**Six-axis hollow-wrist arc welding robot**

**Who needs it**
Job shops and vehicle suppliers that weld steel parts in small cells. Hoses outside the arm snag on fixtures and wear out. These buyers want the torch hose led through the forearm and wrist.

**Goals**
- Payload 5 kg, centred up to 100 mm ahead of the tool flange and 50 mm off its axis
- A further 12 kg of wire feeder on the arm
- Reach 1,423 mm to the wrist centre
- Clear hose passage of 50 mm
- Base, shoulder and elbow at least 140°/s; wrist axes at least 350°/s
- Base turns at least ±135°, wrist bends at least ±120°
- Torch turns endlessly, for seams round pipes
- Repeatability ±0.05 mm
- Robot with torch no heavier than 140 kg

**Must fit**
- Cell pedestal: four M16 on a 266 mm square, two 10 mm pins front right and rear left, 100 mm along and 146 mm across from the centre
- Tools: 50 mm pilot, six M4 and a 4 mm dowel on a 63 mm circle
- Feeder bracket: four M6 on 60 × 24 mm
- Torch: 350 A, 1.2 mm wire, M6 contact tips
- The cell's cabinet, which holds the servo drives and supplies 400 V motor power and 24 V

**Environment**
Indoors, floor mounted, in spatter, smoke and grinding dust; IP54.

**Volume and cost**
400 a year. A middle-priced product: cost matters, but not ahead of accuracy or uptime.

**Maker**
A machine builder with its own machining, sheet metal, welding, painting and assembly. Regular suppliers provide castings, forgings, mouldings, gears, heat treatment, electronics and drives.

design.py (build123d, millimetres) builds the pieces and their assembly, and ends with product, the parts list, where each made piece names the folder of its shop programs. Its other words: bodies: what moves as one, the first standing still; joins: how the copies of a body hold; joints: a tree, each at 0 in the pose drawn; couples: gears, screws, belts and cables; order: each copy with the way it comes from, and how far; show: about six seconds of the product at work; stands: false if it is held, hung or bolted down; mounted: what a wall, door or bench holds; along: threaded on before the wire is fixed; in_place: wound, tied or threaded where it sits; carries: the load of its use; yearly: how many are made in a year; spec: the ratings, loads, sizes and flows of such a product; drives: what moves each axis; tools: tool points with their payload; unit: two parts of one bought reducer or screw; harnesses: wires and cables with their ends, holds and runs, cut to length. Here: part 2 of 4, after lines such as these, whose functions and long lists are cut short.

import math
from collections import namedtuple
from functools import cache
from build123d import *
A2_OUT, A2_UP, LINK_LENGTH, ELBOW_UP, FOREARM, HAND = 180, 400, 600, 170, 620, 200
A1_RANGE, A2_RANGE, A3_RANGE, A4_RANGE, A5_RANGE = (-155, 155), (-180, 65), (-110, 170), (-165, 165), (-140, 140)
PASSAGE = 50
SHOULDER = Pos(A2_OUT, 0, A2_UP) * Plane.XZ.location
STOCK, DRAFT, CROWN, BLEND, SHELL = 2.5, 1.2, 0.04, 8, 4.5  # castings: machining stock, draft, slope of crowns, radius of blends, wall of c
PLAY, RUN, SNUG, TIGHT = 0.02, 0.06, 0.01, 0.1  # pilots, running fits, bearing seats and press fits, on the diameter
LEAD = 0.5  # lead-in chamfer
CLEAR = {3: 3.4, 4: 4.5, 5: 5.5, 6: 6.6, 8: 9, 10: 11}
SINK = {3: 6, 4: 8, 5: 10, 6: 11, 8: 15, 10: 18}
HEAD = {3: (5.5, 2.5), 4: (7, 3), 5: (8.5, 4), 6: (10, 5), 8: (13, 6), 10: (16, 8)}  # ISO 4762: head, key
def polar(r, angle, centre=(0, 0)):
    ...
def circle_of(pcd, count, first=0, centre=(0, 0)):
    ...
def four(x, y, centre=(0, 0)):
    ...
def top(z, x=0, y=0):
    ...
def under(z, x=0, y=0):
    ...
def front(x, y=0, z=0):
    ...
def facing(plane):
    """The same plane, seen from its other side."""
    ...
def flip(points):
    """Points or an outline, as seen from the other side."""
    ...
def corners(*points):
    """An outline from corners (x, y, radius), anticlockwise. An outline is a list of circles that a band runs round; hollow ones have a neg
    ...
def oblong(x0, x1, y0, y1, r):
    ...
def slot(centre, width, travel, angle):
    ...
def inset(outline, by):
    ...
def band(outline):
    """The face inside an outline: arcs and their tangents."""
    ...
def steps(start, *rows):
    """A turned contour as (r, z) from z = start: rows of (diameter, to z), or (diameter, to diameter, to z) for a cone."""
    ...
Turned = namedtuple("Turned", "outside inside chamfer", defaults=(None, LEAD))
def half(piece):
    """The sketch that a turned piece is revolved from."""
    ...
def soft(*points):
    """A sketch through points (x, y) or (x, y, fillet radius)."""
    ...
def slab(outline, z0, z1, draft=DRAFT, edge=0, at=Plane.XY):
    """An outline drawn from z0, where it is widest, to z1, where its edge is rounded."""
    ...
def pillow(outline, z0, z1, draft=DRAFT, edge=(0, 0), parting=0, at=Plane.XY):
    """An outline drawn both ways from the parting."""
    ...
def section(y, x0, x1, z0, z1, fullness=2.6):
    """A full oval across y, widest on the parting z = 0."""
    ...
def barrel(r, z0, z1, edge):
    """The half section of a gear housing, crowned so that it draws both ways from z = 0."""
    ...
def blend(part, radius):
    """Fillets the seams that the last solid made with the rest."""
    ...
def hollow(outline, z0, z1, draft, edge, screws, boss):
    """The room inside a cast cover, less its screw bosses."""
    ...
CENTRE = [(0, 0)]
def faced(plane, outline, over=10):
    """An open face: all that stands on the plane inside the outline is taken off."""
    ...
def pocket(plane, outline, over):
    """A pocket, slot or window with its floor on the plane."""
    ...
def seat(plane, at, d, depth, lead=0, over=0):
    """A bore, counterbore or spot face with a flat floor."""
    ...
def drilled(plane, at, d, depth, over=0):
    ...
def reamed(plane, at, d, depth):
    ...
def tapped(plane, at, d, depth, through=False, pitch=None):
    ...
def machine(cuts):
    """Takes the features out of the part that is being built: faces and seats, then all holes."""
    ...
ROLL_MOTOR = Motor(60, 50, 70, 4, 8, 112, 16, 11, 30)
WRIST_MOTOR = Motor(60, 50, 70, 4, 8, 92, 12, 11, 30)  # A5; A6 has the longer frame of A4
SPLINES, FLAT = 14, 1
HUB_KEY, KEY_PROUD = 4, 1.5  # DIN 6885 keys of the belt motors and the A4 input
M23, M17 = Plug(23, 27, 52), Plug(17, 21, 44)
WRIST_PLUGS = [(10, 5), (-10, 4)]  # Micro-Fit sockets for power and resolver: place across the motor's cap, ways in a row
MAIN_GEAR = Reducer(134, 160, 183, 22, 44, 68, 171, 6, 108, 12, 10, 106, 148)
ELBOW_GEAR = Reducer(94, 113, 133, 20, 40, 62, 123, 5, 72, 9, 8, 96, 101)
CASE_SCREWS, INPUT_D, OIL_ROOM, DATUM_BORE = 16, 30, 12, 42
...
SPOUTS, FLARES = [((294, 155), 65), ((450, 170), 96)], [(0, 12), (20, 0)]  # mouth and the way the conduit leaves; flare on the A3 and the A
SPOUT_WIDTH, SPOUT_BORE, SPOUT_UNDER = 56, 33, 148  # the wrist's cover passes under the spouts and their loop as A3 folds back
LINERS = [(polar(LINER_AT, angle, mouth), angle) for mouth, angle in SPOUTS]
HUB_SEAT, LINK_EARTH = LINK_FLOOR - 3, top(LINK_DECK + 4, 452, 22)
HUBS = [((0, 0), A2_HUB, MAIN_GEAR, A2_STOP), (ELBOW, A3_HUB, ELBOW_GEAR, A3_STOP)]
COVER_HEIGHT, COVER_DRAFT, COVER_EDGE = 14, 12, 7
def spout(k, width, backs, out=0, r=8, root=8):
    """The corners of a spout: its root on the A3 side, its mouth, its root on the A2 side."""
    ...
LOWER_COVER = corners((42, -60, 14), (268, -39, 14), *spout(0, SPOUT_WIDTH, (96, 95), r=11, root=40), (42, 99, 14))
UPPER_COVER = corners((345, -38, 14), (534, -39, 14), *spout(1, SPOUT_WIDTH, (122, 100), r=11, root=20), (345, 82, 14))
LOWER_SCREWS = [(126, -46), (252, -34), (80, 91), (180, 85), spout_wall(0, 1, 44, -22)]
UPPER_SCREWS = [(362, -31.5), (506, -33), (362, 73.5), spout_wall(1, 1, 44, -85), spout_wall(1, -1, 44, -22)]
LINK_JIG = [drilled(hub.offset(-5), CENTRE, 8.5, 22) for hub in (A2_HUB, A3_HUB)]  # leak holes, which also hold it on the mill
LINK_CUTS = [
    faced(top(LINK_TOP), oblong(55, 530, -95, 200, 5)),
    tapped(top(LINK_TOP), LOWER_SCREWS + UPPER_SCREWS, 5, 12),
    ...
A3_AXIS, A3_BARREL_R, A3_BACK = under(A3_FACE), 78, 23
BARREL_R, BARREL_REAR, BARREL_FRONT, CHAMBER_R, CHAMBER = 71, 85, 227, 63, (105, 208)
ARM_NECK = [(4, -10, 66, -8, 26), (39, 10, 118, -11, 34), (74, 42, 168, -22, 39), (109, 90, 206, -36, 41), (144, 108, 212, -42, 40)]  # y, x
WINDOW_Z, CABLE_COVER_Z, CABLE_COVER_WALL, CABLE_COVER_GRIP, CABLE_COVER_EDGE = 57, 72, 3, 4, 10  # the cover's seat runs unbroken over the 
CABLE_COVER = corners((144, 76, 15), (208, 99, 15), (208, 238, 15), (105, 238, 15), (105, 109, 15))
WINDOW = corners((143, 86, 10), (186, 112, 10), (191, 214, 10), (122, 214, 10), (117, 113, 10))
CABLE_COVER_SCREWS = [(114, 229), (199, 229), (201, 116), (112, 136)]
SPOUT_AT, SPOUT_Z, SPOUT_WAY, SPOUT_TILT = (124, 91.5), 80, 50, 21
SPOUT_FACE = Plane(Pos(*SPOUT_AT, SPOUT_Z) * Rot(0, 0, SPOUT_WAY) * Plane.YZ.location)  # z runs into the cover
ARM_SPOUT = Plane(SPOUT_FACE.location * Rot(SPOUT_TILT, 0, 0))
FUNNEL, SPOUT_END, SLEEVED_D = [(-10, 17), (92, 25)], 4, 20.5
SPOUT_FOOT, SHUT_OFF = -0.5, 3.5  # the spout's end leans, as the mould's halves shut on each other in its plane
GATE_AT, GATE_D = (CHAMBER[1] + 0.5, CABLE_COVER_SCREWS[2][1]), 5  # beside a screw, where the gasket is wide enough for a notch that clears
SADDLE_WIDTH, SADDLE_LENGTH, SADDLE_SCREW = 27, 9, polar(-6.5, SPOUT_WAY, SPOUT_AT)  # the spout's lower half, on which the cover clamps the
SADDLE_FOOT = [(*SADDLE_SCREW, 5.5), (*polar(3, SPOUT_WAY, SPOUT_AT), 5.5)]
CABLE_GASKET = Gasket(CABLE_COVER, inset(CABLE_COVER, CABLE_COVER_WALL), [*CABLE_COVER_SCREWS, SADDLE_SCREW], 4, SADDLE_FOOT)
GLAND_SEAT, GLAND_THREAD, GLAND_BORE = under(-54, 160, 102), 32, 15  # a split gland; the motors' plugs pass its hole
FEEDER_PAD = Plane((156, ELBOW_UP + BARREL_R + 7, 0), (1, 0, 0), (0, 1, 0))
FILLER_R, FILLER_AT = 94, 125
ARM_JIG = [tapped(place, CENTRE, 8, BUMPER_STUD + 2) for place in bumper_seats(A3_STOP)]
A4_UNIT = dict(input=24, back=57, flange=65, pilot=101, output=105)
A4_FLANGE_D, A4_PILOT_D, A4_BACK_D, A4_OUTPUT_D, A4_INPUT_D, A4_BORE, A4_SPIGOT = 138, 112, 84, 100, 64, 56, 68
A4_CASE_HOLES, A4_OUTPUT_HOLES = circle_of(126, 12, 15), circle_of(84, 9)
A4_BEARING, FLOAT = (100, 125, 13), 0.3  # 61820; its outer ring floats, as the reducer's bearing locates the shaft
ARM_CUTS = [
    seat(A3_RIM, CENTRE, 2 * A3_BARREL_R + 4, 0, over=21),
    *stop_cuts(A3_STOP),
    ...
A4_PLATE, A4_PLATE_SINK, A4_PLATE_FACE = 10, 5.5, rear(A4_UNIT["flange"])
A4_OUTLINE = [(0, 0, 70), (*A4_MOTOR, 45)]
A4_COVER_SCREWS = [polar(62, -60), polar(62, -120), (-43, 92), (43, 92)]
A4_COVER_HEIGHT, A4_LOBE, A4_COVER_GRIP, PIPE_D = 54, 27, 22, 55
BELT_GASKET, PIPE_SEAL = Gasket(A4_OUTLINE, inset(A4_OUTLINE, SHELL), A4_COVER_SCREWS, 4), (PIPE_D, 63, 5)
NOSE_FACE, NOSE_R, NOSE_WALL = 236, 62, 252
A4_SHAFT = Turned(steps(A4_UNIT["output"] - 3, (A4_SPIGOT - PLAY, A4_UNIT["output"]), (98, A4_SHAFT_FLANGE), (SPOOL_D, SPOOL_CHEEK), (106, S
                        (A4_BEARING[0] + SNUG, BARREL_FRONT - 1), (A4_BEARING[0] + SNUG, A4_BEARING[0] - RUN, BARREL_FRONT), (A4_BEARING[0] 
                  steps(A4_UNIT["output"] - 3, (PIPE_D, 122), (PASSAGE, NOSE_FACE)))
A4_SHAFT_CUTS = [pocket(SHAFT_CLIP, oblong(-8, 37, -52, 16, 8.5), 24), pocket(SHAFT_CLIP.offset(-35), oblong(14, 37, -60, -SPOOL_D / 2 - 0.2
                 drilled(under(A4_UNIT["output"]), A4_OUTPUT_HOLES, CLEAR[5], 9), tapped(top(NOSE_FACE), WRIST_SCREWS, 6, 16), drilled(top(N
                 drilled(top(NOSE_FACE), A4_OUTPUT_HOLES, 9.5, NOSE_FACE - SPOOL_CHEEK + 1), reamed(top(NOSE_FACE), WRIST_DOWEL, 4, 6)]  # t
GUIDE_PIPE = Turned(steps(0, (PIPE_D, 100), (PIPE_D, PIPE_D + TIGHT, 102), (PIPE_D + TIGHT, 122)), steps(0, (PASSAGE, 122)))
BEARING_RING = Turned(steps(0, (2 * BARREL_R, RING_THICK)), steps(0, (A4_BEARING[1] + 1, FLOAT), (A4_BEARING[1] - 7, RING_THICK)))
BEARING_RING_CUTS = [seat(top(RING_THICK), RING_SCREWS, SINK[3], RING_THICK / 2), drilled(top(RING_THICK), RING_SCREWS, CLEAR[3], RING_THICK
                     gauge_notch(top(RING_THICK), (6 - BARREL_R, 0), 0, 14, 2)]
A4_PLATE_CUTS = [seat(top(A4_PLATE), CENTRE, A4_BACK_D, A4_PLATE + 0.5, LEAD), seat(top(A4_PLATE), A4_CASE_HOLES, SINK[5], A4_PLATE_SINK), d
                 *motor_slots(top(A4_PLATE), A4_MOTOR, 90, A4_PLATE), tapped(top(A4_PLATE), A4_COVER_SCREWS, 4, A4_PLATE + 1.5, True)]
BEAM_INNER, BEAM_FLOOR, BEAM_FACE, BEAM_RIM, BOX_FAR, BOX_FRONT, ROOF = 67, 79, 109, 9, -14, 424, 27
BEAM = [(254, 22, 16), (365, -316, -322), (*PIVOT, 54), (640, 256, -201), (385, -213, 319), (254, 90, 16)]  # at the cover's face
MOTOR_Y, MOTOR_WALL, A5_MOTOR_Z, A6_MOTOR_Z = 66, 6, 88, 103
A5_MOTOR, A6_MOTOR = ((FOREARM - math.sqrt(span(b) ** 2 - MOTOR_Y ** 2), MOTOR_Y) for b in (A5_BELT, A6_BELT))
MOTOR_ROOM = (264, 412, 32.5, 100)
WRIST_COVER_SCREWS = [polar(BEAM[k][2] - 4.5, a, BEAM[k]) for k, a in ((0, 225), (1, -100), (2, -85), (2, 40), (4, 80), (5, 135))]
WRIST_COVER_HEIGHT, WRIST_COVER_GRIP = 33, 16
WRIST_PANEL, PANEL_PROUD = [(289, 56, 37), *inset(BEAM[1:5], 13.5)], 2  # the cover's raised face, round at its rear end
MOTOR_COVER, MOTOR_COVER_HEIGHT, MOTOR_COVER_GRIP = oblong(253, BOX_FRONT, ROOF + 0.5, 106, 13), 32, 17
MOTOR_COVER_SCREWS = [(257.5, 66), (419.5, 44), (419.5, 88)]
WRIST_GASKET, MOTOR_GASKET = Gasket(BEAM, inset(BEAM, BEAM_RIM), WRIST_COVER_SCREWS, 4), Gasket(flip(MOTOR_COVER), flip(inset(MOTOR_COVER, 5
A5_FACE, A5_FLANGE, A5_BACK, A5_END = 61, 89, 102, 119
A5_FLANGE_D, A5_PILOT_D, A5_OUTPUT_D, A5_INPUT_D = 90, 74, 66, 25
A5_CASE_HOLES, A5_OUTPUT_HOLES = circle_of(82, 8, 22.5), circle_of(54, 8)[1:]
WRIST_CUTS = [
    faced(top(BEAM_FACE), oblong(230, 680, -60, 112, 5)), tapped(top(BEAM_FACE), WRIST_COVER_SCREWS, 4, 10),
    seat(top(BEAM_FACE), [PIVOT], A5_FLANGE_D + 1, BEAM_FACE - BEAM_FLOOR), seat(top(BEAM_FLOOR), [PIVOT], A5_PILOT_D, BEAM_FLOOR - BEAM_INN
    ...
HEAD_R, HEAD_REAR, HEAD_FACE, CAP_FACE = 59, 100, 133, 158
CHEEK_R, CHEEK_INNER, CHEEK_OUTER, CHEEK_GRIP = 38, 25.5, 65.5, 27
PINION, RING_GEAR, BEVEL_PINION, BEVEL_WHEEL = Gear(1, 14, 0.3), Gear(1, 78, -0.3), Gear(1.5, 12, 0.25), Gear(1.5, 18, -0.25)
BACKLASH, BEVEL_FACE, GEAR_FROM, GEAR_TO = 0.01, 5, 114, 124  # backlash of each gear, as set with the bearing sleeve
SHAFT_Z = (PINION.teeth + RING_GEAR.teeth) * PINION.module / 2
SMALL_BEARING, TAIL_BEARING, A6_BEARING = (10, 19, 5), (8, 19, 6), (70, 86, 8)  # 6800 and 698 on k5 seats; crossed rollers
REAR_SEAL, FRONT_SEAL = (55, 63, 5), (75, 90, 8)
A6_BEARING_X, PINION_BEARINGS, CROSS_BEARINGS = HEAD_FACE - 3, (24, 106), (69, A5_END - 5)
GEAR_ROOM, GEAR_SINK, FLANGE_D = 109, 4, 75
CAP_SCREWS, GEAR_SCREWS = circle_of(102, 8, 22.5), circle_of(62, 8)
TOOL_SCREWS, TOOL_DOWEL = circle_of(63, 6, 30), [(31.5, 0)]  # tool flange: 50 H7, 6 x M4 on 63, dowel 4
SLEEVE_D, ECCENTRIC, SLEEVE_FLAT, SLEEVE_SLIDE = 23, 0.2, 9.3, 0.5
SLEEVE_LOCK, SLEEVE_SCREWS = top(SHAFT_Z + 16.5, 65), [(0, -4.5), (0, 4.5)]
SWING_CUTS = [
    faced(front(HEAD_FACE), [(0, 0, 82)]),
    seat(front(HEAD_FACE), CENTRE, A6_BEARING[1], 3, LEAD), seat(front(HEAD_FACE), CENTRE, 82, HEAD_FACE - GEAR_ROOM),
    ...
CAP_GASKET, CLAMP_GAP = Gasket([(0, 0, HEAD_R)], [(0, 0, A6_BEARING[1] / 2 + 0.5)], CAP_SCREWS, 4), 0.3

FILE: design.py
A6_CAP = Turned(steps(HEAD_FACE + GASKET_GAP, (2 * HEAD_R, CAP_FACE - 2), (2 * HEAD_R, 2 * HEAD_R - 2, CAP_FACE)),
                steps(HEAD_FACE + GASKET_GAP, (A6_BEARING[1], A6_BEARING_X + A6_BEARING[2]), (81, CAP_FACE - FRONT_SEAL[2]), (FRONT_SEAL[1], CAP_FACE)))
CAP_GRIP = 16
A6_CAP_CUTS = [seat(top(CAP_FACE), CAP_SCREWS, SINK[4], CAP_FACE - HEAD_FACE - CAP_GRIP), drilled(top(HEAD_FACE + CAP_GRIP), CAP_SCREWS, CLEAR[4], CAP_GRIP + 0.5),
               gauge_notch(top(CAP_FACE), (0, 4 - HEAD_R), 90, 10, 2)]
FLANGE_FROM = A6_BEARING_X + 2 + CLAMP_GAP
TOOL_FLANGE = Turned(steps(FLANGE_FROM, (A6_BEARING[0] + SNUG, A6_BEARING_X + A6_BEARING[2]), (FLANGE_D, HAND)), steps(FLANGE_FROM, (PASSAGE, HAND)))
TOOL_FLANGE_CUTS = [tapped(top(HAND), TOOL_SCREWS, 4, 10), reamed(top(HAND), TOOL_DOWEL, 4, 6), tapped(under(FLANGE_FROM), GEAR_SCREWS, 3, 8),
                    gauge_notch(Plane.XZ.offset(FLANGE_D / 2), (0, CAP_FACE + 8), 90, 8, 2)]
RING_BLANK = Turned(steps(HEAD_REAR + 1, (REAR_SEAL[0], GEAR_FROM), (RING_GEAR.teeth + 2 + 2 * RING_GEAR.shift, GEAR_TO), (74, A6_BEARING_X), (A6_BEARING[0] - PLAY, A6_BEARING_X + 2)),
                    steps(HEAD_REAR + 1, (PASSAGE, A6_BEARING_X + 2)), 0.3)
RING_GEAR_CUTS = [seat(under(GEAR_FROM), GEAR_SCREWS, SINK[3], GEAR_SINK), drilled(top(A6_BEARING_X + 2), GEAR_SCREWS, CLEAR[3], 15)]
PINION_BLANK = Turned(steps(8, (TAIL_BEARING[0] - PLAY, PINION_BEARINGS[0]), (TAIL_BEARING[0], PINION_BEARINGS[0] + TAIL_BEARING[2] + FLOAT), (9.5, PINION_BEARINGS[1] - 1),
                            (SMALL_BEARING[0], PINION_BEARINGS[1] + 5), (12, GEAR_FROM - 1), (PINION.teeth + 2 + 2 * PINION.shift, GEAR_TO + 1)), None, 0.3)
WHEEL_LOCK, PINION_LOCK, WHEEL_PIN, PINION_PIN, BEVEL_HUB = 16, 18.5, 3, 2.5, 15  # the bevel gears' cross pins: from the apex, diameter
PINION_SHAFT_CUTS = [drilled(front(4, 0, WHEEL_LOCK), CENTRE, WHEEL_PIN, 9)]
BEARING_SLEEVE = Turned(steps(PINION_BEARINGS[0], (SLEEVE_D + 0.5, PINION_BEARINGS[1] + 5)),  # as turned; its outside is then ground off centre
                        steps(PINION_BEARINGS[0], (TAIL_BEARING[1] - SNUG, PINION_BEARINGS[0] + TAIL_BEARING[2]), (15, PINION_BEARINGS[1]), (SMALL_BEARING[1] - SNUG, PINION_BEARINGS[1] + 5)))
BEARING_SLEEVE_CUTS = [pocket(front(SLEEVE_FLAT, 0, SLEEVE_LOCK.origin.X), slot((0, 0), 8.4, 20, 0), 3)]
A6_PULLEY_Z, A6_HUB, KEY, KEY_LENGTH = A6_MOTOR_Z + BELT_AT - 1, 10, 3, 8
PINION_BORE = 8  # the bevel pinion overhangs the front bearing on this seat
CROSS_SHAFT = Turned(steps(SHAFT_Z + 10, (PINION_BORE - PLAY, CROSS_BEARINGS[0] + 0.5), (SMALL_BEARING[0], CROSS_BEARINGS[0] + 5), (12.5, CROSS_BEARINGS[1]),
                           (SMALL_BEARING[0], A6_PULLEY_Z + A6_HUB - 0.2)), None, 0.3)  # the end screw clamps pulley, spacer and inner ring against the collar
PULLEY_SPACER = Turned(steps(A5_END, (12.8, A6_PULLEY_Z)), steps(A5_END, (10.1, A6_PULLEY_Z)), 0)
KEY_SEAT = front(3.2, 0, A6_PULLEY_Z + A6_HUB / 2)
CROSS_SHAFT_CUTS = [pocket(KEY_SEAT, slot((0, 0), KEY, KEY_LENGTH - KEY, 90), 2)]
CROSS_SHAFT_HOLES = [drilled(front(PINION_BORE / 2, 0, SHAFT_Z + PINION_LOCK), CENTRE, PINION_PIN, PINION_BORE + 1), tapped(top(A6_PULLEY_Z + A6_HUB - 0.2), CENTRE, 4, 9)]

# Pulleys: blank, teeth, where the teeth start, set screw on the key, the keyway's reach and width
Pulley = namedtuple("Pulley", "blank teeth start cuts keyway key")
HUB_FROM, LOCK_AT = 9, 13  # from a motor's flange


def hub_pulley(teeth, bore, hub):
    d, rim = pulley_d(teeth), BELT_AT - 1
    blank = Turned(steps(HUB_FROM, (hub, rim - RIM), (round(d) + 5, rim), (d, rim + TEETH_WIDTH)), steps(HUB_FROM, (bore, rim + TEETH_WIDTH)), 0.3)
    return Pulley(blank, teeth, rim, [tapped(front(hub / 2, 0, LOCK_AT), CENTRE, 4, (hub - bore) / 2, True)], bore / 2 + KEY_PROUD + 0.3, HUB_KEY)


def keyed_pulley(teeth, *bore):
    d = pulley_d(teeth)
    return Pulley(Turned(steps(0, (round(d) + 5, RIM), (d, RIM + TEETH_WIDTH)), steps(0, *bore), 0.3), teeth, RIM, [], bore[-1][0] / 2 + 1.4, KEY)


WRIST_PULLEY = hub_pulley(A5_BELT.small, WRIST_MOTOR.shaft, 27)
ROLL_PULLEY = hub_pulley(A4_BELT.small, ROLL_MOTOR.shaft, 27)
A4_PULLEY = hub_pulley(A4_BELT.large, A4_INPUT_D, 80)
A5_PULLEY = keyed_pulley(A5_BELT.large, (A5_INPUT_D, RIM + TEETH_WIDTH))
A6_PULLEY = keyed_pulley(A6_BELT.large, (62, RIM + TEETH_WIDTH - A6_HUB), (10, RIM + TEETH_WIDTH))
A4_PULLEY_X = A4_UNIT["flange"] - 2 * BELT_AT - BELT_WIDTH

# ---------------------------------------------------------------- torch: z = 0 on the tool flange
MOUNT_LENGTH, MOUNT_GRIP, NECK_D, NECK_WALL, NUT_THREAD = 40, 12, 16, 2.5, 33
COLLAR_FROM, COLLAR_TO, COLLAR_D, MOUNT_END = 62, 98, 24, 94
SOCKET_D = 28  # the mount's bore centres the swivel's insulated socket on A6
JACKET_D = NECK_D + 2  # collar, jacket and the nozzle's bush insulate the neck from the socket to the tip
TORCH_MOUNT = Turned(steps(-4, (PASSAGE - PLAY, 0), (FLANGE_D, MOUNT_LENGTH), (52, 42, MOUNT_LENGTH + 8), (42, 80), (NUT_THREAD - 2.4, 84), (NUT_THREAD, MOUNT_END)),
                     steps(-4, (40, 8), (40, SOCKET_D + PLAY, 18), (SOCKET_D + PLAY, 36), (20, COLLAR_FROM), (COLLAR_D, MOUNT_END)))
NECK_LOCK = front(21, 0, 71)
TORCH_MOUNT_CUTS = [seat(top(MOUNT_LENGTH), TOOL_SCREWS, SINK[4], MOUNT_LENGTH - MOUNT_GRIP), drilled(under(0), TOOL_SCREWS, CLEAR[4], MOUNT_GRIP + 1), drilled(under(0), TOOL_DOWEL, 4.1, 5),
                    tapped(NECK_LOCK, CENTRE, 4, 11, True)]
NECK_NUT = Turned(steps(85, (40, 102), (40, 22, 130)), steps(85, (NUT_THREAD, MOUNT_END + 1), (NUT_THREAD - 1.6, COLLAR_TO), (JACKET_D + 0.1, 130)))
NECK_COLLAR = Turned(steps(35, (19.8, COLLAR_FROM), (COLLAR_D - RUN, COLLAR_TO)), steps(35, (NECK_D + 0.1, COLLAR_TO)))
NECK_COLLAR_CUTS = [pocket(front(COLLAR_D / 2 - FLAT, 0, NECK_LOCK.origin.Z), slot((0, 0), 8.4, 16, 0), 2)]
NECK_FROM, NECK_STRAIGHT, NECK_BEND, NECK_RADIUS, NECK_END = 20, 146, 33, 80, 50
NECK_TIP = Pos(-NECK_RADIUS, 0, NECK_FROM + NECK_STRAIGHT) * Rot(0, -NECK_BEND, 0) * Pos(NECK_RADIUS, 0, NECK_END)
HOLDER_THREAD, HOLDER_GRIP, HOLDER_END, TIP_THREAD, TIP_GRIP, NOZZLE_END = 12, 14, 32, 9, 7, 60
TIP_HOLDER = Turned(steps(-HOLDER_GRIP, (HOLDER_THREAD, -2), (10.4, 0), (NECK_D, 3), (12.4, 5), (14, 15), (10, HOLDER_END)), None, 0.3)
TIP_HOLDER_CUTS = [drilled(front(5, 0, 18), CENTRE, 2.5, 11), drilled(under(-HOLDER_GRIP), CENTRE, 5, 36), tapped(top(HOLDER_END), CENTRE, 6, TIP_THREAD)]  # gas ports, wire way, M6 for the contact tip


# ================================================================ castings
@cache
def base_form():
    with BuildPart() as p:
        add(slab([(0, 0, DRUM_R)], -STOCK, DRUM_HEIGHT + STOCK))
        add(slab(oblong(NECK_X - 5.8, -100, -BOX_WIDTH / 2 - 6, BOX_WIDTH / 2 + 6, 8), -STOCK, NECK_TOP + STOCK, edge=3))
        blend(p, 6)
        add(slab(oblong(-FOOT / 2, FOOT / 2, -FOOT / 2, FOOT / 2, 28), -STOCK, FOOT_HEIGHT, 2, 4))
        blend(p, 2.5)
        add(slab([(0, 0, DRUM_INSIDE)], DRUM_HEIGHT + 5, FLOOR, edge=5), mode=Mode.SUBTRACT)
        revolve(Plane.XZ * soft((0, 5), (PEDESTAL_R + 14, 5), (PEDESTAL_R + 14, FLOOR), (PEDESTAL_R, FLOOR, 6), (PEDESTAL_R - 4, PEDESTAL_TOP + 3 + STOCK), (0, PEDESTAL_TOP + 3 + STOCK)))
        add([slab([(0, 0, 12)], -4, STOCK, 10, at=place) for place in (BASE_CLAMP, DRUM_EARTH)])
    return p.part


@cache
def base_cores():
    """The pedestal's inside, and the cable way through the neck with its window in the bulkhead."""
    (x, y), (wide, long) = ENTRY_AT, POWER_CUTOUT
    window = slab(oblong(x - wide / 2, x + wide / 2, y - long / 2, y + long / 2, 5), -BULKHEAD - 2, 35, 0.5, at=BOX_FACE)
    way = slab(oblong(-52, 52, -68, 81, 14), -72, -BULKHEAD, 0.5, 4, BOX_FACE).fuse(window)
    return [slab([(0, 0, PEDESTAL_R - 10)], -30, PEDESTAL_TOP - PEDESTAL_PLATE - STOCK, 1.5, 4), way]


def make_base():
    with BuildPart() as p:
        add(base_form())
        add(base_cores(), mode=Mode.SUBTRACT)
        machine(BASE_CUTS)
    return p.part


def a1_lug():
    slant, reach = math.radians(180 - A1_RANGE[1]), STOP_BLOCK[1] / 2 + BUMPER_LENGTH + STOP_GAP
    flank = [(x, x * math.tan(slant) - reach / math.cos(slant), r) for x, r in ((LUG_TIP + 3, 1), (LUG_WAIST, 8))] + [(LUG_ROOT, LUG_WIDTH / 2, 5), (110, LUG_WIDTH / 2, 1)]
    with BuildPart() as p:
        add(pillow(LUG, -LUG_WIDTH / 2 - 1, LUG_WIDTH / 2 + 1, 2, at=Plane.XZ))
        extrude(band(corners(*flip(flank), *flank)), TURRET_TOP, (0, 0, 1), mode=Mode.INTERSECT)
        blend(p, 2)
    return p.part


@cache
def column_form():
    boss, side, hub = PEDESTAL_TOP + MAIN_GEAR.z1, Plane.XZ, (A2_OUT, A2_UP)
    rim = A2_FACE - MAIN_GEAR.z0 + STOCK
    with BuildPart() as p:
        revolve(SHOULDER * barrel(A2_BARREL_R, -A2_BACK, rim, 6), Axis(SHOULDER.position, side.z_dir))
        loft([side * section(*row) for row in COLUMN_NECK])
        blend(p, BLEND)
        # the disc, with the reducer's boss under it
        revolve(side * soft((0, boss - 6), (-BOSS_R, boss - 2), (-BOSS_R, DISC_UNDER - 5, 3), (-DISC_R, DISC_UNDER - 2), (-DISC_R, DISC_TOP - 2, 4), (-30, DISC_TOP + 7), (0, DISC_TOP + 7)))
        blend(p, BLEND)
        revolve(side * soft((0, DISC_TOP), (-TURRET_R - 1, DISC_TOP), (-TURRET_R, TURRET_TOP + 1, 2), (0, TURRET_TOP + 6)))  # turret round the motor
        blend(p, 4)
        add(slab([(*hub, 75)], -A2_BACK + 8, A2_FACE - MAIN_GEAR.motor - STOCK, 6, at=side))  # motor pad
        blend(p, 4)
        add([SHOULDER * lug for lug in stop_lugs(A2_STOP)])
        add(SHOULDER * gauge_ear(A2_STOP))
        blend(p, 2.5)
        add(slab([(*polar(A1_GAUGE_R, A1_GAUGE_AT), 8.5), (*polar(120, A1_GAUGE_AT), 29)], DISC_UNDER - 1.5, DISC_TOP - 1))  # ear for the A1 cartridge
        add(a1_lug())
        blend(p, 2.5)
        add(pillow(oblong(-93, -70, TURRET_TOP - 18, TURRET_TOP + STOCK, 4), -21, 21, 2, (3, 3), at=side))  # pad for the hood
        add(slab([(0, 0, 10)], -46, STOCK, 3, at=LEAD_CLIP))
        for place in DECK_CLAMPS:
            add(slab([(0, 0, 12)], -4, 2, 10, at=place))
    return p.part


@cache
def column_cores():
    """The A1 reducer's seat, and the motor's well with its cable notch and the hollow of the neck."""
    floor = PEDESTAL_TOP + MAIN_GEAR.motor + STOCK
    well = slab([(0, 0, WELL_R + 1)], TURRET_TOP + 35, floor, 1, 3)
    notch = slab(oblong(-64, 42, floor + 3, TURRET_TOP + 30, 8), -20, -100, at=Plane.XZ)
    neck = slab(oblong(-27, 27, -21, 21, 16), 0, 96, 3, 9, front(56, 0, 266))
    return [gear_room(A1_AXIS, MAIN_GEAR, 10), well.fuse(notch, neck)]


def make_column():
    with BuildPart() as p:
        add(column_form())
        add([*column_cores(), gear_room(A2_AXIS, MAIN_GEAR, 10)], mode=Mode.SUBTRACT)
        machine(COLUMN_CUTS + COLUMN_JIG)
    return p.part


def striker(s, centre, grown=0):
    return turned_by(s.lead, inset(oblong(s.r - STRIKER / 2, s.r + STRIKER / 2, -STRIKER / 2, STRIKER / 2, 4), -grown), centre)


@cache
def link_form():
    high = LINK_TOP + STOCK + 2
    with BuildPart() as p:
        add(pillow(LINK_OUTLINE, LINK_INNER, high, 1.5, (9, 0), LINK_PARTING))
        add(slab(LINK_SPINE, LINK_INNER + 2, A2_FACE - 1, 20, 6))
        blend(p, 3)
        for centre, hub, g, stop in HUBS:
            add(slab([(0, 0, g.output / 2 + 11)], -6, 3 + STOCK, 10, at=hub))
            add(slab([(0, 0, 18)], 4 + STOCK, -5, 10, 3, hub), mode=Mode.SUBTRACT)  # relief
            add(slab(striker(stop, centre, 0.8), hub.origin.Z + 12, stop.tip - STOCK))
            blend(p, 3)
        for k in range(len(SPOUTS)):
            add(pillow(corners(*spout(k, SPOUT_WIDTH, (134, 124))), SPOUT_UNDER, high, 1.5, parting=LINK_PARTING))
            blend(p, 4)
        add(slab(inset(LINK_OUTLINE, LINK_WALL), high + 1, LINK_DECK, 2, 4), mode=Mode.SUBTRACT)
        for k in range(len(SPOUTS)):
            add(slab(corners(*spout(k, SPOUT_BORE, (142, 142), 14)), high + 1, LINK_DECK + 0.5, 1.5, 5), mode=Mode.SUBTRACT)
        for circle in (LINK_OUTLINE[0], LINK_OUTLINE[4]):  # the hubs' dishes
            add(slab(inset([circle], LINK_WALL - 1), high + 1, LINK_FLOOR, 2, 8), mode=Mode.SUBTRACT)
        add(slab([(0, 0, 9)], -5, STOCK, 10, at=LINK_EARTH))
        extrude(Plane.XZ * soft(*LINK_SIDE), 200, both=True, mode=Mode.INTERSECT)  # the walls sink to the hubs' rims
        extrude(Plane.XZ * soft((-30, HUB_RIM), (30, HUB_RIM, 20), (82, LINK_DECK + 1, 20), (118, high + 1), (-30, high + 1)), 120, (0, -1, 0), mode=Mode.SUBTRACT)  # the conduit swings out here
    return p.part


@cache
def link_core():
    """The inside of the box, with its prints through the inner face."""
    with BuildPart() as p:
        add(pillow(inset(LINK_OUTLINE, LINK_SKIN + 1), LINK_INNER + LINK_SKIN, LINK_DECK - LINK_SKIN, 1.5, (4, 4), HUB_RIM + 5))
        extrude(Plane.XZ * Pos(0, -2 * LINK_SKIN) * soft(*LINK_SIDE), 200, both=True, mode=Mode.INTERSECT)  # the skin under the walls' slopes
        add(slab(inset(LINK_SPINE, LINK_SKIN), LINK_INNER + LINK_SKIN + 1, A2_FACE - 1 + LINK_SKIN, 20, 4))
        add([slab(inset([circle], LINK_WALL - LINK_SKIN - 1), LINK_DECK, A2_FACE - 5, -1) for circle in (LINK_OUTLINE[0], LINK_OUTLINE[4])], mode=Mode.SUBTRACT)
        add([slab(striker(stop, centre, 16), A2_FACE - 5, hub.origin.Z + 17, 5, 5) for centre, hub, _, stop in HUBS], mode=Mode.SUBTRACT)  # pads behind the strikers
        add([slab([(*hole, CORE_HOLE_D / 2)], LINK_FLOOR, A2_FACE - 25, 1.5) for hole in CORE_HOLES])
    return p.part


def make_link_arm():
    with BuildPart() as p:
        add(link_form())
        add(link_core(), mode=Mode.SUBTRACT)
        machine(LINK_JIG + LINK_CUTS)
    return p.part


@cache
def arm_form():
    rim, axis = A3_FACE - ELBOW_GEAR.z0 + STOCK, Axis((0, ELBOW_UP, 0), (1, 0, 0))
    with BuildPart() as p:
        revolve(barrel(A3_BARREL_R, -A3_BACK, rim, 3))
        loft([section(*row) for row in ARM_NECK])
        blend(p, BLEND)
        revolve(Pos(0, ELBOW_UP) * soft((30, 0), (260, 0), (260, BARREL_R), (30, BARREL_R)), axis)
        blend(p, BLEND)
        for x0, x1 in ((10, BARREL_REAR - 4), (BARREL_FRONT + 4, 280)):  # the barrel's drafted ends
            add(pillow(oblong(x0, x1, 90, 260, 5), -80, 80, -DRAFT), mode=Mode.SUBTRACT)
        add(pillow(inset(CABLE_COVER, -2), -20, WINDOW_Z + STOCK, edge=(9, 0)))  # seat of the cable cover
        add(slab([(0, 0, 58)], 6 - A3_BACK, A3_FACE - ELBOW_GEAR.motor - STOCK, 6))  # motor pad
        blend(p, 2.5)
        add([*stop_lugs(A3_STOP), slab(inset(SADDLE_FOOT, -3), 30, WINDOW_Z + STOCK)])
        add(gauge_ear(A3_STOP))
        blend(p, 2.5)
        add(Rot(0, 0, FILLER_AT) * pillow(oblong(60, FILLER_R + 1, -15, 15, 5), -12, 16, 2, (3, 3)))  # oil filler
        blend(p, 2.5)
        add(slab([(0, 0, 23)], -45, STOCK, 2, at=GLAND_SEAT))
        add(pillow(oblong(112, 200, 225, FEEDER_PAD.origin.Y + STOCK, 3), -22, 22))
    return p.part


@cache
def arm_cores():
    """The cable chamber with both its mouths, its window and the hollow of the neck."""
    with BuildPart() as p:
        revolve(Pos(0, ELBOW_UP) * soft((BARREL_REAR - 34, 0), (BARREL_FRONT + 34, 0), (BARREL_FRONT + 30, 50), (CHAMBER[1] - 6, 50), (CHAMBER[1] - 7, CHAMBER_R, 4), (CHAMBER[0] + 14, CHAMBER_R, 4),
                                        (CHAMBER[0] + 13, 50), (BARREL_REAR - 30, 50)), Axis((0, ELBOW_UP, 0), (1, 0, 0)))
        add(pillow(WINDOW, -12, 95, edge=(6, 0)))
        loft([section(*row) for row in ((62, 66, 122, -6, 24), (88, 84, 167, -17, 30), (114, 126, 182, -25, 30))])
    return [p.part]


def make_arm():
    with BuildPart() as p:
        add(arm_form())
        add([*arm_cores(), gear_room(A3_AXIS, ELBOW_GEAR, 10)], mode=Mode.SUBTRACT)
        machine(ARM_CUTS + ARM_JIG)
    return p.part


@cache
def wrist_form():
    widest = inset(BEAM, -BEAM_FACE * math.tan(math.radians(DRAFT)))
    with BuildPart() as chin:
        revolve(soft((BARREL_FRONT - 5, 0), (450, 0), (450, NOSE_R), (BARREL_FRONT - 2, NOSE_R)), Axis.X)
        extrude(soft((NOSE_WALL + 8, -90), (470, -90), (470, 22), (345, -22, 300), (NOSE_WALL + 8, -64)), 80, both=True, mode=Mode.SUBTRACT)  # it sweeps up to the beam
        extrude(Plane.XZ * soft((NOSE_WALL + 2, -70), (470, -70), (470, 70), (BOX_FRONT + 4, 70), (BOX_FRONT - 2, 36), (302, 36, 30), (268, 4, 20)), 80, both=True, mode=Mode.SUBTRACT)  # open to the far side
    with BuildPart() as p:
        add(pillow(widest, BOX_FAR - STOCK, BEAM_FACE + STOCK))
        extrude(Plane.XZ * soft((BOX_FRONT - 0.5, -30), (700, -30), (700, BEAM_INNER), (BOX_FRONT + 2, BEAM_INNER, 26)), 130, both=True, mode=Mode.SUBTRACT)
        fillet([e for e in p.edges(Select.NEW) if e.center().Z > BOX_FAR], 4)
        add(chin.part)
        add(belt_room(), mode=Mode.SUBTRACT)
    return p.part


def belt_room():
    inside = inset(BEAM, BEAM_RIM)
    deep = slab(inside, BEAM_FACE + 4, BEAM_FLOOR + 2, 2, 3) & slab(oblong(BOX_FRONT + 4, 700, -90, 130, 8), BEAM_FACE + 5, BEAM_FLOOR, 2)
    shallow = slab(oblong(A5_MOTOR[0] - 28, BOX_FRONT + 20, 22, 90, 8), BEAM_FACE + 4, A5_MOTOR_Z + MOTOR_WALL + 2, 2, 3)
    return deep.fuse(shallow)


@cache
def wrist_cores():
    """The motors' room, and the hose tunnel."""
    x0, x1, y0, y1 = MOTOR_ROOM
    room = slab(oblong(x0, x1, y0, y1, 8), BOX_FAR - 45, A5_MOTOR_Z - STOCK, 0.2, 3).fuse(slab(oblong(x0 + 2, A6_MOTOR[0] + 31, y0 + 2, y1 - 2, 8), 60, A6_MOTOR_Z - STOCK, 0.2, 3))
    tunnel = slab([(0, 0, NOSE_R - 7)], 470, NOSE_WALL + STOCK, 0.2, 5, Plane.YZ) & Solid.make_box(300, 100, 140, top(-70, 200, ROOF - 100))
    boss = slab(oblong(x0 - 12, x0 + 10, y1 - 14, y1 + 12, 6), BOX_FAR - STOCK, A6_MOTOR_Z, -0.3)  # for the earth screw
    return [room.cut(boss), tunnel]


def make_wrist_housing():
    with BuildPart() as p:
        add(wrist_form())
        add(wrist_cores(), mode=Mode.SUBTRACT)
        machine(WRIST_CUTS)
    return p.part


@cache
def swing_form():
    face = HEAD_FACE + STOCK
    with BuildPart() as p:
        extrude(band([(0, 0, CHEEK_R), (HEAD_FACE + 50, 0, CHEEK_R + 4.5)]), CHEEK_OUTER + 5, (0, 0, 1))
        add(slab(oblong(-60, 60, CHEEK_INNER - 1, CHEEK_OUTER + 0.5, 5), face, -CHEEK_R - 5, at=Plane.YZ), mode=Mode.INTERSECT)
        fillet([e for e in p.edges() if e.center().X < face - 1 and abs(e.tangent_at(0.5).Z) < 0.5], 4)
        add(slab([(0, 0, HEAD_R + 0.5)], face, HEAD_REAR, edge=5, at=Plane.YZ))
        blend(p, 3)
    return p.part


def make_swing_frame():
    with BuildPart() as p:
        add(swing_form())
        machine(SWING_CUTS)
    return p.part


# Cast covers: z = 0 on the joint face
Cover = namedtuple("Cover", "outline height draft edge screws screw grip more lobe pads panel", defaults=((), None, (), None))


def notch(centre, way, width):
    """Room for a conduit in a cover's rim."""
    return pocket(under(5), flip(corners(*((*polar(v, way + 90, polar(u, way, centre)), 6.5) for u, v in four(14, width / 2)))), 8)


LOWER_LID = Cover(LOWER_COVER, COVER_HEIGHT, COVER_DRAFT, COVER_EDGE, LOWER_SCREWS, 5, 7, [notch((42, 10), 0, 140), notch((62, -56), 90, 56)], pads=[LINERS[0][0]])

UPPER_LID = Cover(UPPER_COVER, COVER_HEIGHT, COVER_DRAFT, COVER_EDGE, UPPER_SCREWS, 5, 7, [notch((534, 3), 0, 58)], pads=[LINERS[1][0]])
BELT_LID = Cover(inset(A4_OUTLINE[:1], -0.5), A4_COVER_HEIGHT, 2.5, 12, A4_COVER_SCREWS, 4, A4_COVER_GRIP, [seat(top(A4_COVER_HEIGHT), CENTRE, PIPE_SEAL[1], SHELL + 1, LEAD)], (A4_OUTLINE, A4_LOBE))
WRIST_LID = Cover(BEAM, WRIST_COVER_HEIGHT, 3, 12, WRIST_COVER_SCREWS, 4, WRIST_COVER_GRIP, panel=WRIST_PANEL)
MOTOR_LID = Cover(flip(MOTOR_COVER), MOTOR_COVER_HEIGHT, 3, 10, flip(MOTOR_COVER_SCREWS), 4, MOTOR_COVER_GRIP)


def cover_shells(c):
    return [(c.outline, c.height, c.edge)] + ([(*c.lobe, 8)] if c.lobe else [])


def cover_form(c):
    with BuildPart() as p:
        add([slab(outline, -2, height, c.draft, edge) for outline, height, edge in cover_shells(c)])
        if c.panel:
            add(slab(c.panel, c.height - 0.5, c.height + PANEL_PROUD, 55))
    return p.part


def cover_core(c):
    with BuildPart() as p:
        for outline, height, edge in cover_shells(c):
            add(hollow(outline, -2, height, c.draft, edge, [*c.screws, *c.pads], c.screw + 2.5))
        if c.panel:
            add(slab(inset(c.panel, 1.5), c.height - SHELL - 0.5, c.height - SHELL + PANEL_PROUD, 55))
    return p.part


def cover_cuts(c):
    return [faced(under(0), flip(inset(cover_shells(c)[-1][0], -8))), *c.more, drilled(under(0), flip(c.screws), CLEAR[c.screw], c.grip + 1),
            seat(top(c.grip), c.screws, SINK[c.screw], 0, over=c.height - c.grip + 1)]


def cover(c):
    with BuildPart() as p:
        add(cover_form(c))
        add(cover_core(c), mode=Mode.SUBTRACT)
        machine(cover_cuts(c))
    return p.part


def make_lower_link_cover():
    return cover(LOWER_LID)


def make_upper_link_cover():
    return cover(UPPER_LID)


def make_belt_cover():
    return cover(BELT_LID)


def make_wrist_cover():
    return cover(WRIST_LID)


def make_motor_cover():
    return cover(MOTOR_LID)


def spout_end(start):
    return Plane(SPOUT_FACE.location * Pos(0, WINDOW_Z - SPOUT_Z, start) * Rot(SHUT_OFF, 0, 0))


def funnel(start, *rows):
    """The spout of the cable cover: arches of (place along it, radius), standing on the joint face behind a leaning end."""
    arches = [ARM_SPOUT.offset(z) * band([(r + 2, -50, 1), (0, 0, r), (-r - 2, -50, 1)]) for z, r in rows]
    return Solid.make_loft([a.outer_wire() for a in arches], True).split(top(WINDOW_Z)).split(spout_end(start))


def above_joint(edges):
    return [e for e in edges if e.center().Z > WINDOW_Z + 0.1]


def cable_cover_core():
    wall, end = CABLE_COVER_WALL, spout_end(SPOUT_FOOT + CABLE_COVER_WALL)
    with BuildPart() as p:
        add(slab(inset(CABLE_COVER, wall), WINDOW_Z, CABLE_COVER_Z - wall, 3, CABLE_COVER_EDGE - wall))
        add([slab([(*s, 6.2)], WINDOW_Z - 1, CABLE_COVER_Z, -1.5) for s in CABLE_COVER_SCREWS], mode=Mode.SUBTRACT)
        fillet(above_joint(p.edges(Select.NEW)), wall / 4)
        add(funnel(SPOUT_FOOT - 2, *((z, r - wall) for z, r in FUNNEL)))
        fillet(above_joint(p.edges(Select.NEW)), 1.5 * wall)
        split(bisect_by=end)
        fillet(above_joint(p.faces().filter_by(end)[0].edges()), wall / 3)
    return p.part


def along_spout(face):
    return Solid.extrude(ARM_SPOUT.offset(-12) * face, 36 * ARM_SPOUT.z_dir).split(top(WINDOW_Z))


def saddle_section(width):
    return soft((-width / 2 - 0.8, -40), (width / 2 + 0.8, -40), (width / 2, 0), (-width / 2, 0))


def spout_arch():
    """The opening in the spout's end, for the saddle and the cables on it."""
    return along_spout(saddle_section(SADDLE_WIDTH) + band([(0, 0, SLEEVED_D / 2)])).split(facing(SPOUT_FACE.offset(SADDLE_LENGTH))).split(spout_end(SPOUT_FOOT))


def make_spout_saddle():
    with BuildPart() as p:
        add(along_spout(Pos(0, -0.3) * saddle_section(SADDLE_WIDTH - 0.4)))
        split(bisect_by=SPOUT_FACE)
        split(bisect_by=facing(SPOUT_FACE.offset(SADDLE_LENGTH - 0.5)))
        add(along_spout(band([(0, 0, SLEEVED_D / 2)])), mode=Mode.SUBTRACT)
        extrude(top(WINDOW_Z) * (band(SADDLE_FOOT) - band([(*SADDLE_SCREW, CLEAR[4] / 2)])), CABLE_COVER_GRIP, (0, 0, 1))
    return p.part


def cable_cover_form():
    with BuildPart() as p:
        add(slab(CABLE_COVER, WINDOW_Z, CABLE_COVER_Z, 3, CABLE_COVER_EDGE))
        add(funnel(SPOUT_FOOT, *FUNNEL))
        fillet(above_joint(p.edges(Select.NEW)), CABLE_COVER_WALL / 2)
        add([slab([(*s, SINK[4] / 2)], WINDOW_Z + CABLE_COVER_GRIP, CABLE_COVER_Z + 1, -DRAFT) for s in CABLE_COVER_SCREWS], mode=Mode.SUBTRACT)
        machine([drilled(top(WINDOW_Z + CABLE_COVER_GRIP), CABLE_COVER_SCREWS, CLEAR[4], CABLE_COVER_GRIP + 1)])
    return p.part


def make_cable_cover():
    with BuildPart() as p:
        add(cable_cover_form())
        add([cable_cover_core(), spout_arch()], mode=Mode.SUBTRACT)
    return p.part


# ================================================================ plates, box and block
def make_connector_box():
    with BuildPart() as p:
        extrude(band(BOX_OUTLINE) - band(inset(BOX_OUTLINE, BOX_WALL)), BOX_DEPTH, (0, 0, 1))
        machine(BOX_CUTS)
    return p.part


def make_connector_plate():
    with BuildPart() as p:
        with BuildSketch():
            RectangleRounded(BOX_WIDTH, BOX_HEIGHT, BOX_CORNER)
            with Locations(POWER_AT):
                RectangleRounded(*POWER_CUTOUT, 3, mode=Mode.SUBTRACT)
            for at, d in (([DATA_AT], 20), ([EARTH_AT], 8.4), (BOX_SCREWS, CLEAR[6])):
                with Locations(*at):
                    Circle(d / 2, mode=Mode.SUBTRACT)
        extrude(amount=PLATE)
        machine(PLATE_CUTS)
    return p.part


def make_resolver_board():
    with BuildPart() as p:
        with BuildSketch():
            Rectangle(*BOARD[:2])
            with Locations(*BOARD_HOLES):
                Circle(1.6, mode=Mode.SUBTRACT)
        extrude(amount=BOARD[2])
    return p.part


def make_cable_hood():
    x0, x1, y0, y1, drop = HOOD
    t, r = HOOD_SHEET, HOOD_BEND
    skirt = lambda edge: soft((edge, -drop), (edge + t, -drop), (edge + t, 0, r), (edge + HOOD_RELIEF, 0), (edge + HOOD_RELIEF, t), (edge, t, r + t))
    with BuildPart() as p:
        with BuildSketch():
            with Locations((x0 + HOOD_RELIEF, y0 + HOOD_RELIEF)):
                Rectangle(x1 - x0 - HOOD_RELIEF, y1 - y0 - HOOD_RELIEF, align=Align.MIN)
            with Locations(*HOOD_SCREWS):
                Circle(CLEAR[5] / 2, mode=Mode.SUBTRACT)
        extrude(amount=t)
        extrude(Plane.XZ.offset(-y1) * skirt(x0), y1 - y0 - HOOD_RELIEF, (0, -1, 0))
        extrude(Plane.YZ.offset(x0 + HOOD_RELIEF) * skirt(y0), HOOD_CHEEK, (1, 0, 0))
    return p.part


def make_stop_block():
    with BuildPart() as p:
        extrude(band(STOP_OUTLINE), STOP_BLOCK[2], (0, 0, 1))
        machine(STOP_CUTS)
    return p.part


def make_motor_plate():
    with BuildPart() as p:
        extrude(band(A4_OUTLINE), A4_PLATE, (0, 0, 1))
        machine(A4_PLATE_CUTS)
    return p.part


def gasket(g, thickness=GASKET):
    with BuildPart() as p:
        with BuildSketch():
            add(band(g.outline))
            add(band(g.window), mode=Mode.SUBTRACT)
            with Locations(*g.screws):
                Circle(GASKET_PAD[g.screw])
            add(band(g.outline), mode=Mode.INTERSECT)
            if g.tab:
                add(band(g.tab))
            with Locations(*g.screws):
                Circle(CLEAR[g.screw] / 2, mode=Mode.SUBTRACT)
        extrude(amount=thickness)
    return p.part


def make_box_gasket():
    return gasket(BOX_GASKET)


def make_cable_gasket():
    with BuildPart() as p:
        add(gasket(CABLE_GASKET))
        with Locations(GATE_AT):
            Hole(GATE_D / 2 + 1)
    return p.part


def make_belt_gasket():
    return gasket(BELT_GASKET)


def make_wrist_gasket():
    return gasket(WRIST_GASKET)


def make_motor_gasket():
    return gasket(MOTOR_GASKET)


def make_cap_gasket():
    return gasket(CAP_GASKET)


def make_slot_seal():
    return gasket(SLOT_SEAL, SLOT_SHEET)


def make_slot_frame():
    return gasket(SLOT_FRAME, SLOT_SHEET)


def pressure_ring(g):
    bore, outside = pressure_ring_sizes(g)
    with BuildPart() as p:
        with BuildSketch():
            Circle(outside / 2)
            Circle(bore / 2, mode=Mode.SUBTRACT)
            with Locations(*output_holes(g)):
                Circle(CLEAR[g.out_screw] / 2, mode=Mode.SUBTRACT)
        extrude(amount=PRESSURE_RING)
    return p.part


def make_a2_pressure_ring():
    return pressure_ring(MAIN_GEAR)


def make_a3_pressure_ring():
    return pressure_ring(ELBOW_GEAR)


# ================================================================ turned pieces, gears and pulleys
def tooth_gap(g, teeth, over=0.3):
    """The gap between two involute teeth, on +x, for a wheel of so many teeth."""
    pitch, angle = g.module * teeth / 2, math.radians(20)
    base, root, tip = pitch * math.cos(angle), pitch + g.module * (g.shift - 1.25), pitch + g.module * (g.shift + 1 + over)
    involute = lambda a: math.tan(a) - a
    width = (math.pi * g.module / 2 - 2 * g.shift * g.module * math.tan(angle) + BACKLASH) / (2 * pitch)
    low = max(base, root)
    flank = [polar(r, math.degrees(width - involute(angle) + involute(math.acos(min(base / r, 1))))) for r in (root, low, (3 * low + tip) / 4, (low + tip) / 2, tip)]
    other = [(x, -y) for x, y in flank]
    edges = [Edge.make_spline([Vector(v) for v in side[1:]]) for side in (flank, other)] + [Edge.make_line(flank[k], other[k]) for k in (0, -1)]
    return Face(Wire(edges + [Edge.make_line(*side[:2]) for side in (flank, other) if low > root]))


def turned(piece, cuts=(), gear=None):
    with BuildPart() as p:
        revolve(half(piece))
        machine(cuts)
        if gear:
            gap = Solid.extrude(top(GEAR_FROM - 1.01) * tooth_gap(gear, gear.teeth), (0, 0, GEAR_TO - GEAR_FROM + 2.02))
            with PolarLocations(0, gear.teeth):
                add(gap, mode=Mode.SUBTRACT)
    return p.part


def pulley(w):
    root, tip = groove_centres(w.teeth)
    inward, outward = (root - tip).normalized(), tip.normalized()
    flank = [*(tip + d.normalized() * TIP_RADIUS for d in (inward, inward + outward, outward)), tip + outward * 1.5]
    other = [Vector(v.X, -v.Y) for v in flank]
    edges = [Edge.make_three_point_arc(flank[0], root - Vector(GROOVE_WIDTH / 2, 0), other[0]), Edge.make_line(flank[3], other[3]),
             *(edge for side in (flank, other) for edge in (Edge.make_three_point_arc(*side[:3]), Edge.make_line(*side[2:])))]
    groove = Solid.extrude(top(w.start) * Face(Wire(edges)), (0, 0, TEETH_WIDTH + 1))
    with BuildPart() as p:
        revolve(half(w.blank))
        with PolarLocations(0, w.teeth):
            add(groove, mode=Mode.SUBTRACT)
        Box(w.keyway, w.key, w.start + TEETH_WIDTH, align=(Align.MIN, Align.CENTER, Align.MIN), mode=Mode.SUBTRACT)
        machine(w.cuts)
    return p.part


def make_a4_shaft():
    return turned(A4_SHAFT, A4_SHAFT_CUTS)


def make_guide_pipe():
    return turned(GUIDE_PIPE)


def make_bearing_ring():
    return turned(BEARING_RING, BEARING_RING_CUTS)


def make_a6_cap():
    return turned(A6_CAP, A6_CAP_CUTS)


def make_tool_flange():
    return turned(TOOL_FLANGE, TOOL_FLANGE_CUTS)


def make_ring_gear():
    return turned(RING_BLANK, RING_GEAR_CUTS, RING_GEAR)


def make_pinion_shaft():
    return turned(PINION_BLANK, PINION_SHAFT_CUTS, PINION)


def make_bearing_sleeve():
    with BuildPart() as p:
        revolve(half(BEARING_SLEEVE))
        extrude(band([(0, -ECCENTRIC, (SLEEVE_D - PLAY) / 2)]), HEAD_FACE, (0, 0, 1), mode=Mode.INTERSECT)
        machine(BEARING_SLEEVE_CUTS)
    return p.part


def make_cross_shaft():
    return turned(CROSS_SHAFT, CROSS_SHAFT_CUTS + CROSS_SHAFT_HOLES)


def make_pulley_spacer():
    return turned(PULLEY_SPACER)


def make_mastering_cartridge():
    return turned(CARTRIDGE, CARTRIDGE_CUTS)


def make_wrist_motor_pulley():
    return pulley(WRIST_PULLEY)


def make_a4_motor_pulley():
    return pulley(ROLL_PULLEY)


def make_a4_pulley():
    return pulley(A4_PULLEY)


def make_a5_pulley():
    return pulley(A5_PULLEY)


def make_a6_pulley():
    return pulley(A6_PULLEY)


def make_torch_mount():
    return turned(TORCH_MOUNT, TORCH_MOUNT_CUTS)


def make_neck_nut():
    return turned(NECK_NUT)


def make_neck_collar():
    return turned(NECK_COLLAR, NECK_COLLAR_CUTS)


def make_tip_holder():
    return turned(TIP_HOLDER, TIP_HOLDER_CUTS)


def along_neck(outside, bore, end, start=NECK_FROM):
    """Sweeps a tube along the neck's line."""
    with BuildLine(Plane.XZ) as line:
        straight = Line((0, start), (0, NECK_FROM + NECK_STRAIGHT))
        bow = JernArc(straight @ 1, (0, 1), NECK_RADIUS, NECK_BEND)
        Line(bow @ 1, bow @ 1 + (bow % 1) * end)
    with BuildPart() as p:
        with BuildSketch(top(start)):
            Circle(outside / 2)
            Circle(bore / 2, mode=Mode.SUBTRACT)
        sweep(path=line.line)
    return p.part


def make_torch_neck():
    with BuildPart() as p:
        add(along_neck(NECK_D, NECK_D - 2 * NECK_WALL, NECK_END))
        machine([seat(Plane(NECK_TIP), CENTRE, HOLDER_THREAD, HOLDER_GRIP + 2)])
    return p.part


# ================================================================ bought units
def ring(bore, outside, width, start=0):
    with BuildPart() as p:
        revolve(half(Turned(steps(start, (outside, start + width)), steps(start, (bore, start + width)), 0)))
    return p.part


def hexagon(flats):
    return Face(Wire.make_polygon(circle_of(flats / math.cos(math.radians(30)), 6)))


def spline(d):
    """The toothed connection of a motor's shaft; straight flanks"""
    return Face(Wire.make_polygon([polar(d / 2 - deep, (k + f) * 360 / SPLINES) for k in range(SPLINES) for f, deep in ((-0.36, 1.25), (-0.14, 0), (0.14, 0), (0.36, 1.25))]))


def motor(m, sockets=()):
    """The stator, with the brake and the resolver under its cap."""
    small = m.square < 70
    corner, end = m.pcd - HEAD[m.screw][0] - 2, m.body + m.cap
    with BuildPart() as p:
        with BuildSketch():
            RectangleRounded(m.square, m.square, m.square / 6 if small else m.square / 11)
        extrude(amount=m.flange)
        for z0, z1, less in ((m.flange, 0.25 * m.body, 1), (0.25 * m.body, 0.7 * m.body, 3), (0.7 * m.body, m.body, 1)):  # end shield, laminations, brake
            with BuildSketch(top(z0)):
                Rectangle(m.square - less, m.square - less)
                Rectangle(corner + 1 - less, corner + 1 - less, rotation=45, mode=Mode.INTERSECT)
            extrude(amount=z1 - z0)
        revolve(Plane.XZ * soft((0, m.body), (0.42 * m.square, m.body), (0.39 * m.square, end - 5, 4), (0.2 * m.square, end - 5), (0.19 * m.square, end, 2), (0, end)))
        if not small:
            with PolarLocations(0.39 * m.square, 8, 22.5), Locations((0, 0, m.body)):
                Box(8, 4, m.cap - 11, align=(Align.CENTER, Align.CENTER, Align.MIN))
        revolve(half(Turned(steps(-PILOT_HEIGHT, (m.pilot - PLAY, 1)))))
        revolve(half(Turned(steps(-PILOT_HEIGHT, (m.shaft + 1 + RUN, 16), (m.square / 2 + 1, 0.7 * m.body), (m.shaft + 1 + RUN, m.body)), None, 0)), mode=Mode.SUBTRACT)
        machine([seat(top(m.flange), motor_holes(m), m.screw if small else CLEAR[m.screw], m.flange)])
        for plug, mouth in sockets:
            extrude(mouth * band([(0, 0, plug.thread / 2)]), plug.thread + 8 * (plug is M23) + 4 * small, -mouth.z_dir)
            if plug is M23:  # angled sockets
                extrude(front(m.square / 2 - 4, mouth.origin.Y, mouth.origin.Z + 23) * band(oblong(-12.5, 12.5, -12, 12, 4)), 35, (1, 0, 0))
        if not sockets:
            for across, ways in WRIST_PLUGS:
                mouth, wide = wrist_socket(m, across), 1.5 * ways + 0.6
                extrude(mouth * band(oblong(-wide - 1.4, wide + 1.4, -4.5, 12, 0.5)), 12, -mouth.z_dir)
                extrude(mouth * band(oblong(-wide, wide, -3.6, 3.6, 0.2)), 7, -mouth.z_dir, mode=Mode.SUBTRACT)
    return p.part


def shaft_key(d, z, length):
    """The key that a bought shaft comes with, on +x."""
    return Solid.extrude(front(d / 2 - 1, 0, z) * band(slot((0, 0), HUB_KEY - PLAY, length - HUB_KEY, 90)), (1 + KEY_PROUD, 0, 0))


def rotor(m):
    small = m.square < 70
    with BuildPart() as p:
        revolve(half(Turned(steps(-4, (m.shaft + 1, 16.1), (m.square / 2, 0.7 * m.body - 0.1), (m.shaft + 1, m.body - 1)), None, 0)))
        extrude(top(-m.reach) * (band([(0, 0, (m.shaft - PLAY) / 2)]) if small else spline(m.shaft - PLAY)), m.reach, (0, 0, 1))
        if small:
            add(shaft_key(m.shaft, 11 - m.reach, 20))
    return p.part


def reducer_case(g):
    groove = g.ring / 2 + CORD / 2
    with BuildPart() as p:
        revolve(half(Turned(steps(6, (g.case - 0.5, g.z0), (g.flange, g.z1), (g.case - PLAY, g.length)), steps(6, (g.output + RUN, g.z0), (g.output + 8 + RUN, g.z1), (g.output + RUN, g.length)))))
        add(ring(2 * groove - 2.8, 2 * groove + 2.8, 2, g.length - 1.5), mode=Mode.SUBTRACT)
        machine([seat(top(g.z1), case_holes(g), CLEAR[g.case_screw], g.z1 - g.z0)])
    return p.part


def output_taps(g):
    return [tapped(under(0), output_holes(g), g.out_screw, 1.8 * g.out_screw)]


def reducer_output(g):
    return turned(Turned(steps(0, (g.output - PLAY, g.z0 + RUN), (g.output + 8, g.z1 - RUN), (g.output - PLAY, g.length - 2)), steps(0, (0, 34), (INPUT_D + RUN, g.length - 2))),
                  [*output_taps(g), seat(under(0), flip(output_dowel(g)), DOWEL, DOWEL_GRIP)])


def reducer_input(g, m):
    with BuildPart() as p:
        revolve(half(Turned(steps(34.2, (INPUT_D, g.motor - 4.2)))))
        extrude(top(g.motor - m.reach - 1) * spline(m.shaft), m.reach, (0, 0, 1), mode=Mode.SUBTRACT)
    return p.part


def o_ring(bore):
    with BuildPart() as p:
        Torus((bore + CORD) / 2, CORD / 2)
    return p.part


A4_OUTPUT_TAPS, A5_OUTPUT_TAPS = [tapped(top(A4_UNIT["output"]), A4_OUTPUT_HOLES, 5, 10)], [tapped(under(A5_FACE), circle_of(54, 8), 5, 10)]


def a4_unit():
    """Case, output and wave generator."""
    u = A4_UNIT
    with BuildPart() as generator:
        revolve(half(Turned(steps(u["input"], (A4_INPUT_D - PLAY, 64 + RUN), (78, 74 - RUN), (A4_INPUT_D - PLAY, 91)), steps(u["input"], (A4_BORE, 91)))))
        add(shaft_key(A4_INPUT_D, u["input"] + 11, 20))
    return (turned(Turned(steps(u["back"], (A4_BACK_D - PLAY, u["flange"]), (A4_FLANGE_D, BARREL_REAR), (A4_PILOT_D - PLAY, u["pilot"])),
                          steps(u["back"], (A4_INPUT_D + RUN, 64), (78 + RUN, 74), (106 + RUN, 84), (A4_OUTPUT_D + RUN, u["pilot"]))), [seat(top(BARREL_REAR), A4_CASE_HOLES, CLEAR[5], 21)]),
            turned(Turned(steps(74 + RUN, (106, 84 - RUN), (A4_OUTPUT_D, u["output"])), steps(74 + RUN, (A4_INPUT_D + RUN, 92), (A4_BORE, u["output"] - 3.5), (A4_SPIGOT, u["output"]))), A4_OUTPUT_TAPS),
            generator.part)


def a5_unit():
    """Case, output and wave generator with its key. The cross shaft's front bearing slides into the output, and the bevel gears' thrust seats it on the shoulder."""
    bearing, wheel = SMALL_BEARING[1] - SNUG, A5_MOTOR_Z + BELT_AT - 1
    with BuildPart() as generator:
        revolve(half(Turned(steps(78, (30, 84 + RUN), (50, 94 - RUN), (30, wheel), (A5_INPUT_D - RUN, A5_END)), steps(78, (16, CROSS_BEARINGS[1] - FLOAT), (bearing, A5_END)))))
        extrude(front(11, 0, wheel + 5) * band(slot((0, 0), KEY - PLAY, KEY_LENGTH - KEY, 90)), A5_PULLEY.keyway - 11.2, (1, 0, 0))
    return (turned(Turned(steps(BEAM_INNER, (A5_PILOT_D - PLAY, BEAM_FLOOR), (A5_FLANGE_D, A5_FLANGE), (70, A5_BACK)),
                          steps(BEAM_INNER, (A5_OUTPUT_D + RUN, 76), (70 + RUN, 84), (50 + RUN, 94), (30 + RUN, A5_BACK))), [seat(top(A5_FLANGE), A5_CASE_HOLES, CLEAR[4], 11)]),
            turned(Turned(steps(A5_FACE, (A5_OUTPUT_D - PLAY, 76 + RUN), (70, 84 - RUN)), steps(A5_FACE, (SMALL_BEARING[1] + PLAY, CROSS_BEARINGS[0] + 5), (16, 77), (30 + RUN, 84 - RUN))), A5_OUTPUT_TAPS),
            generator.part)
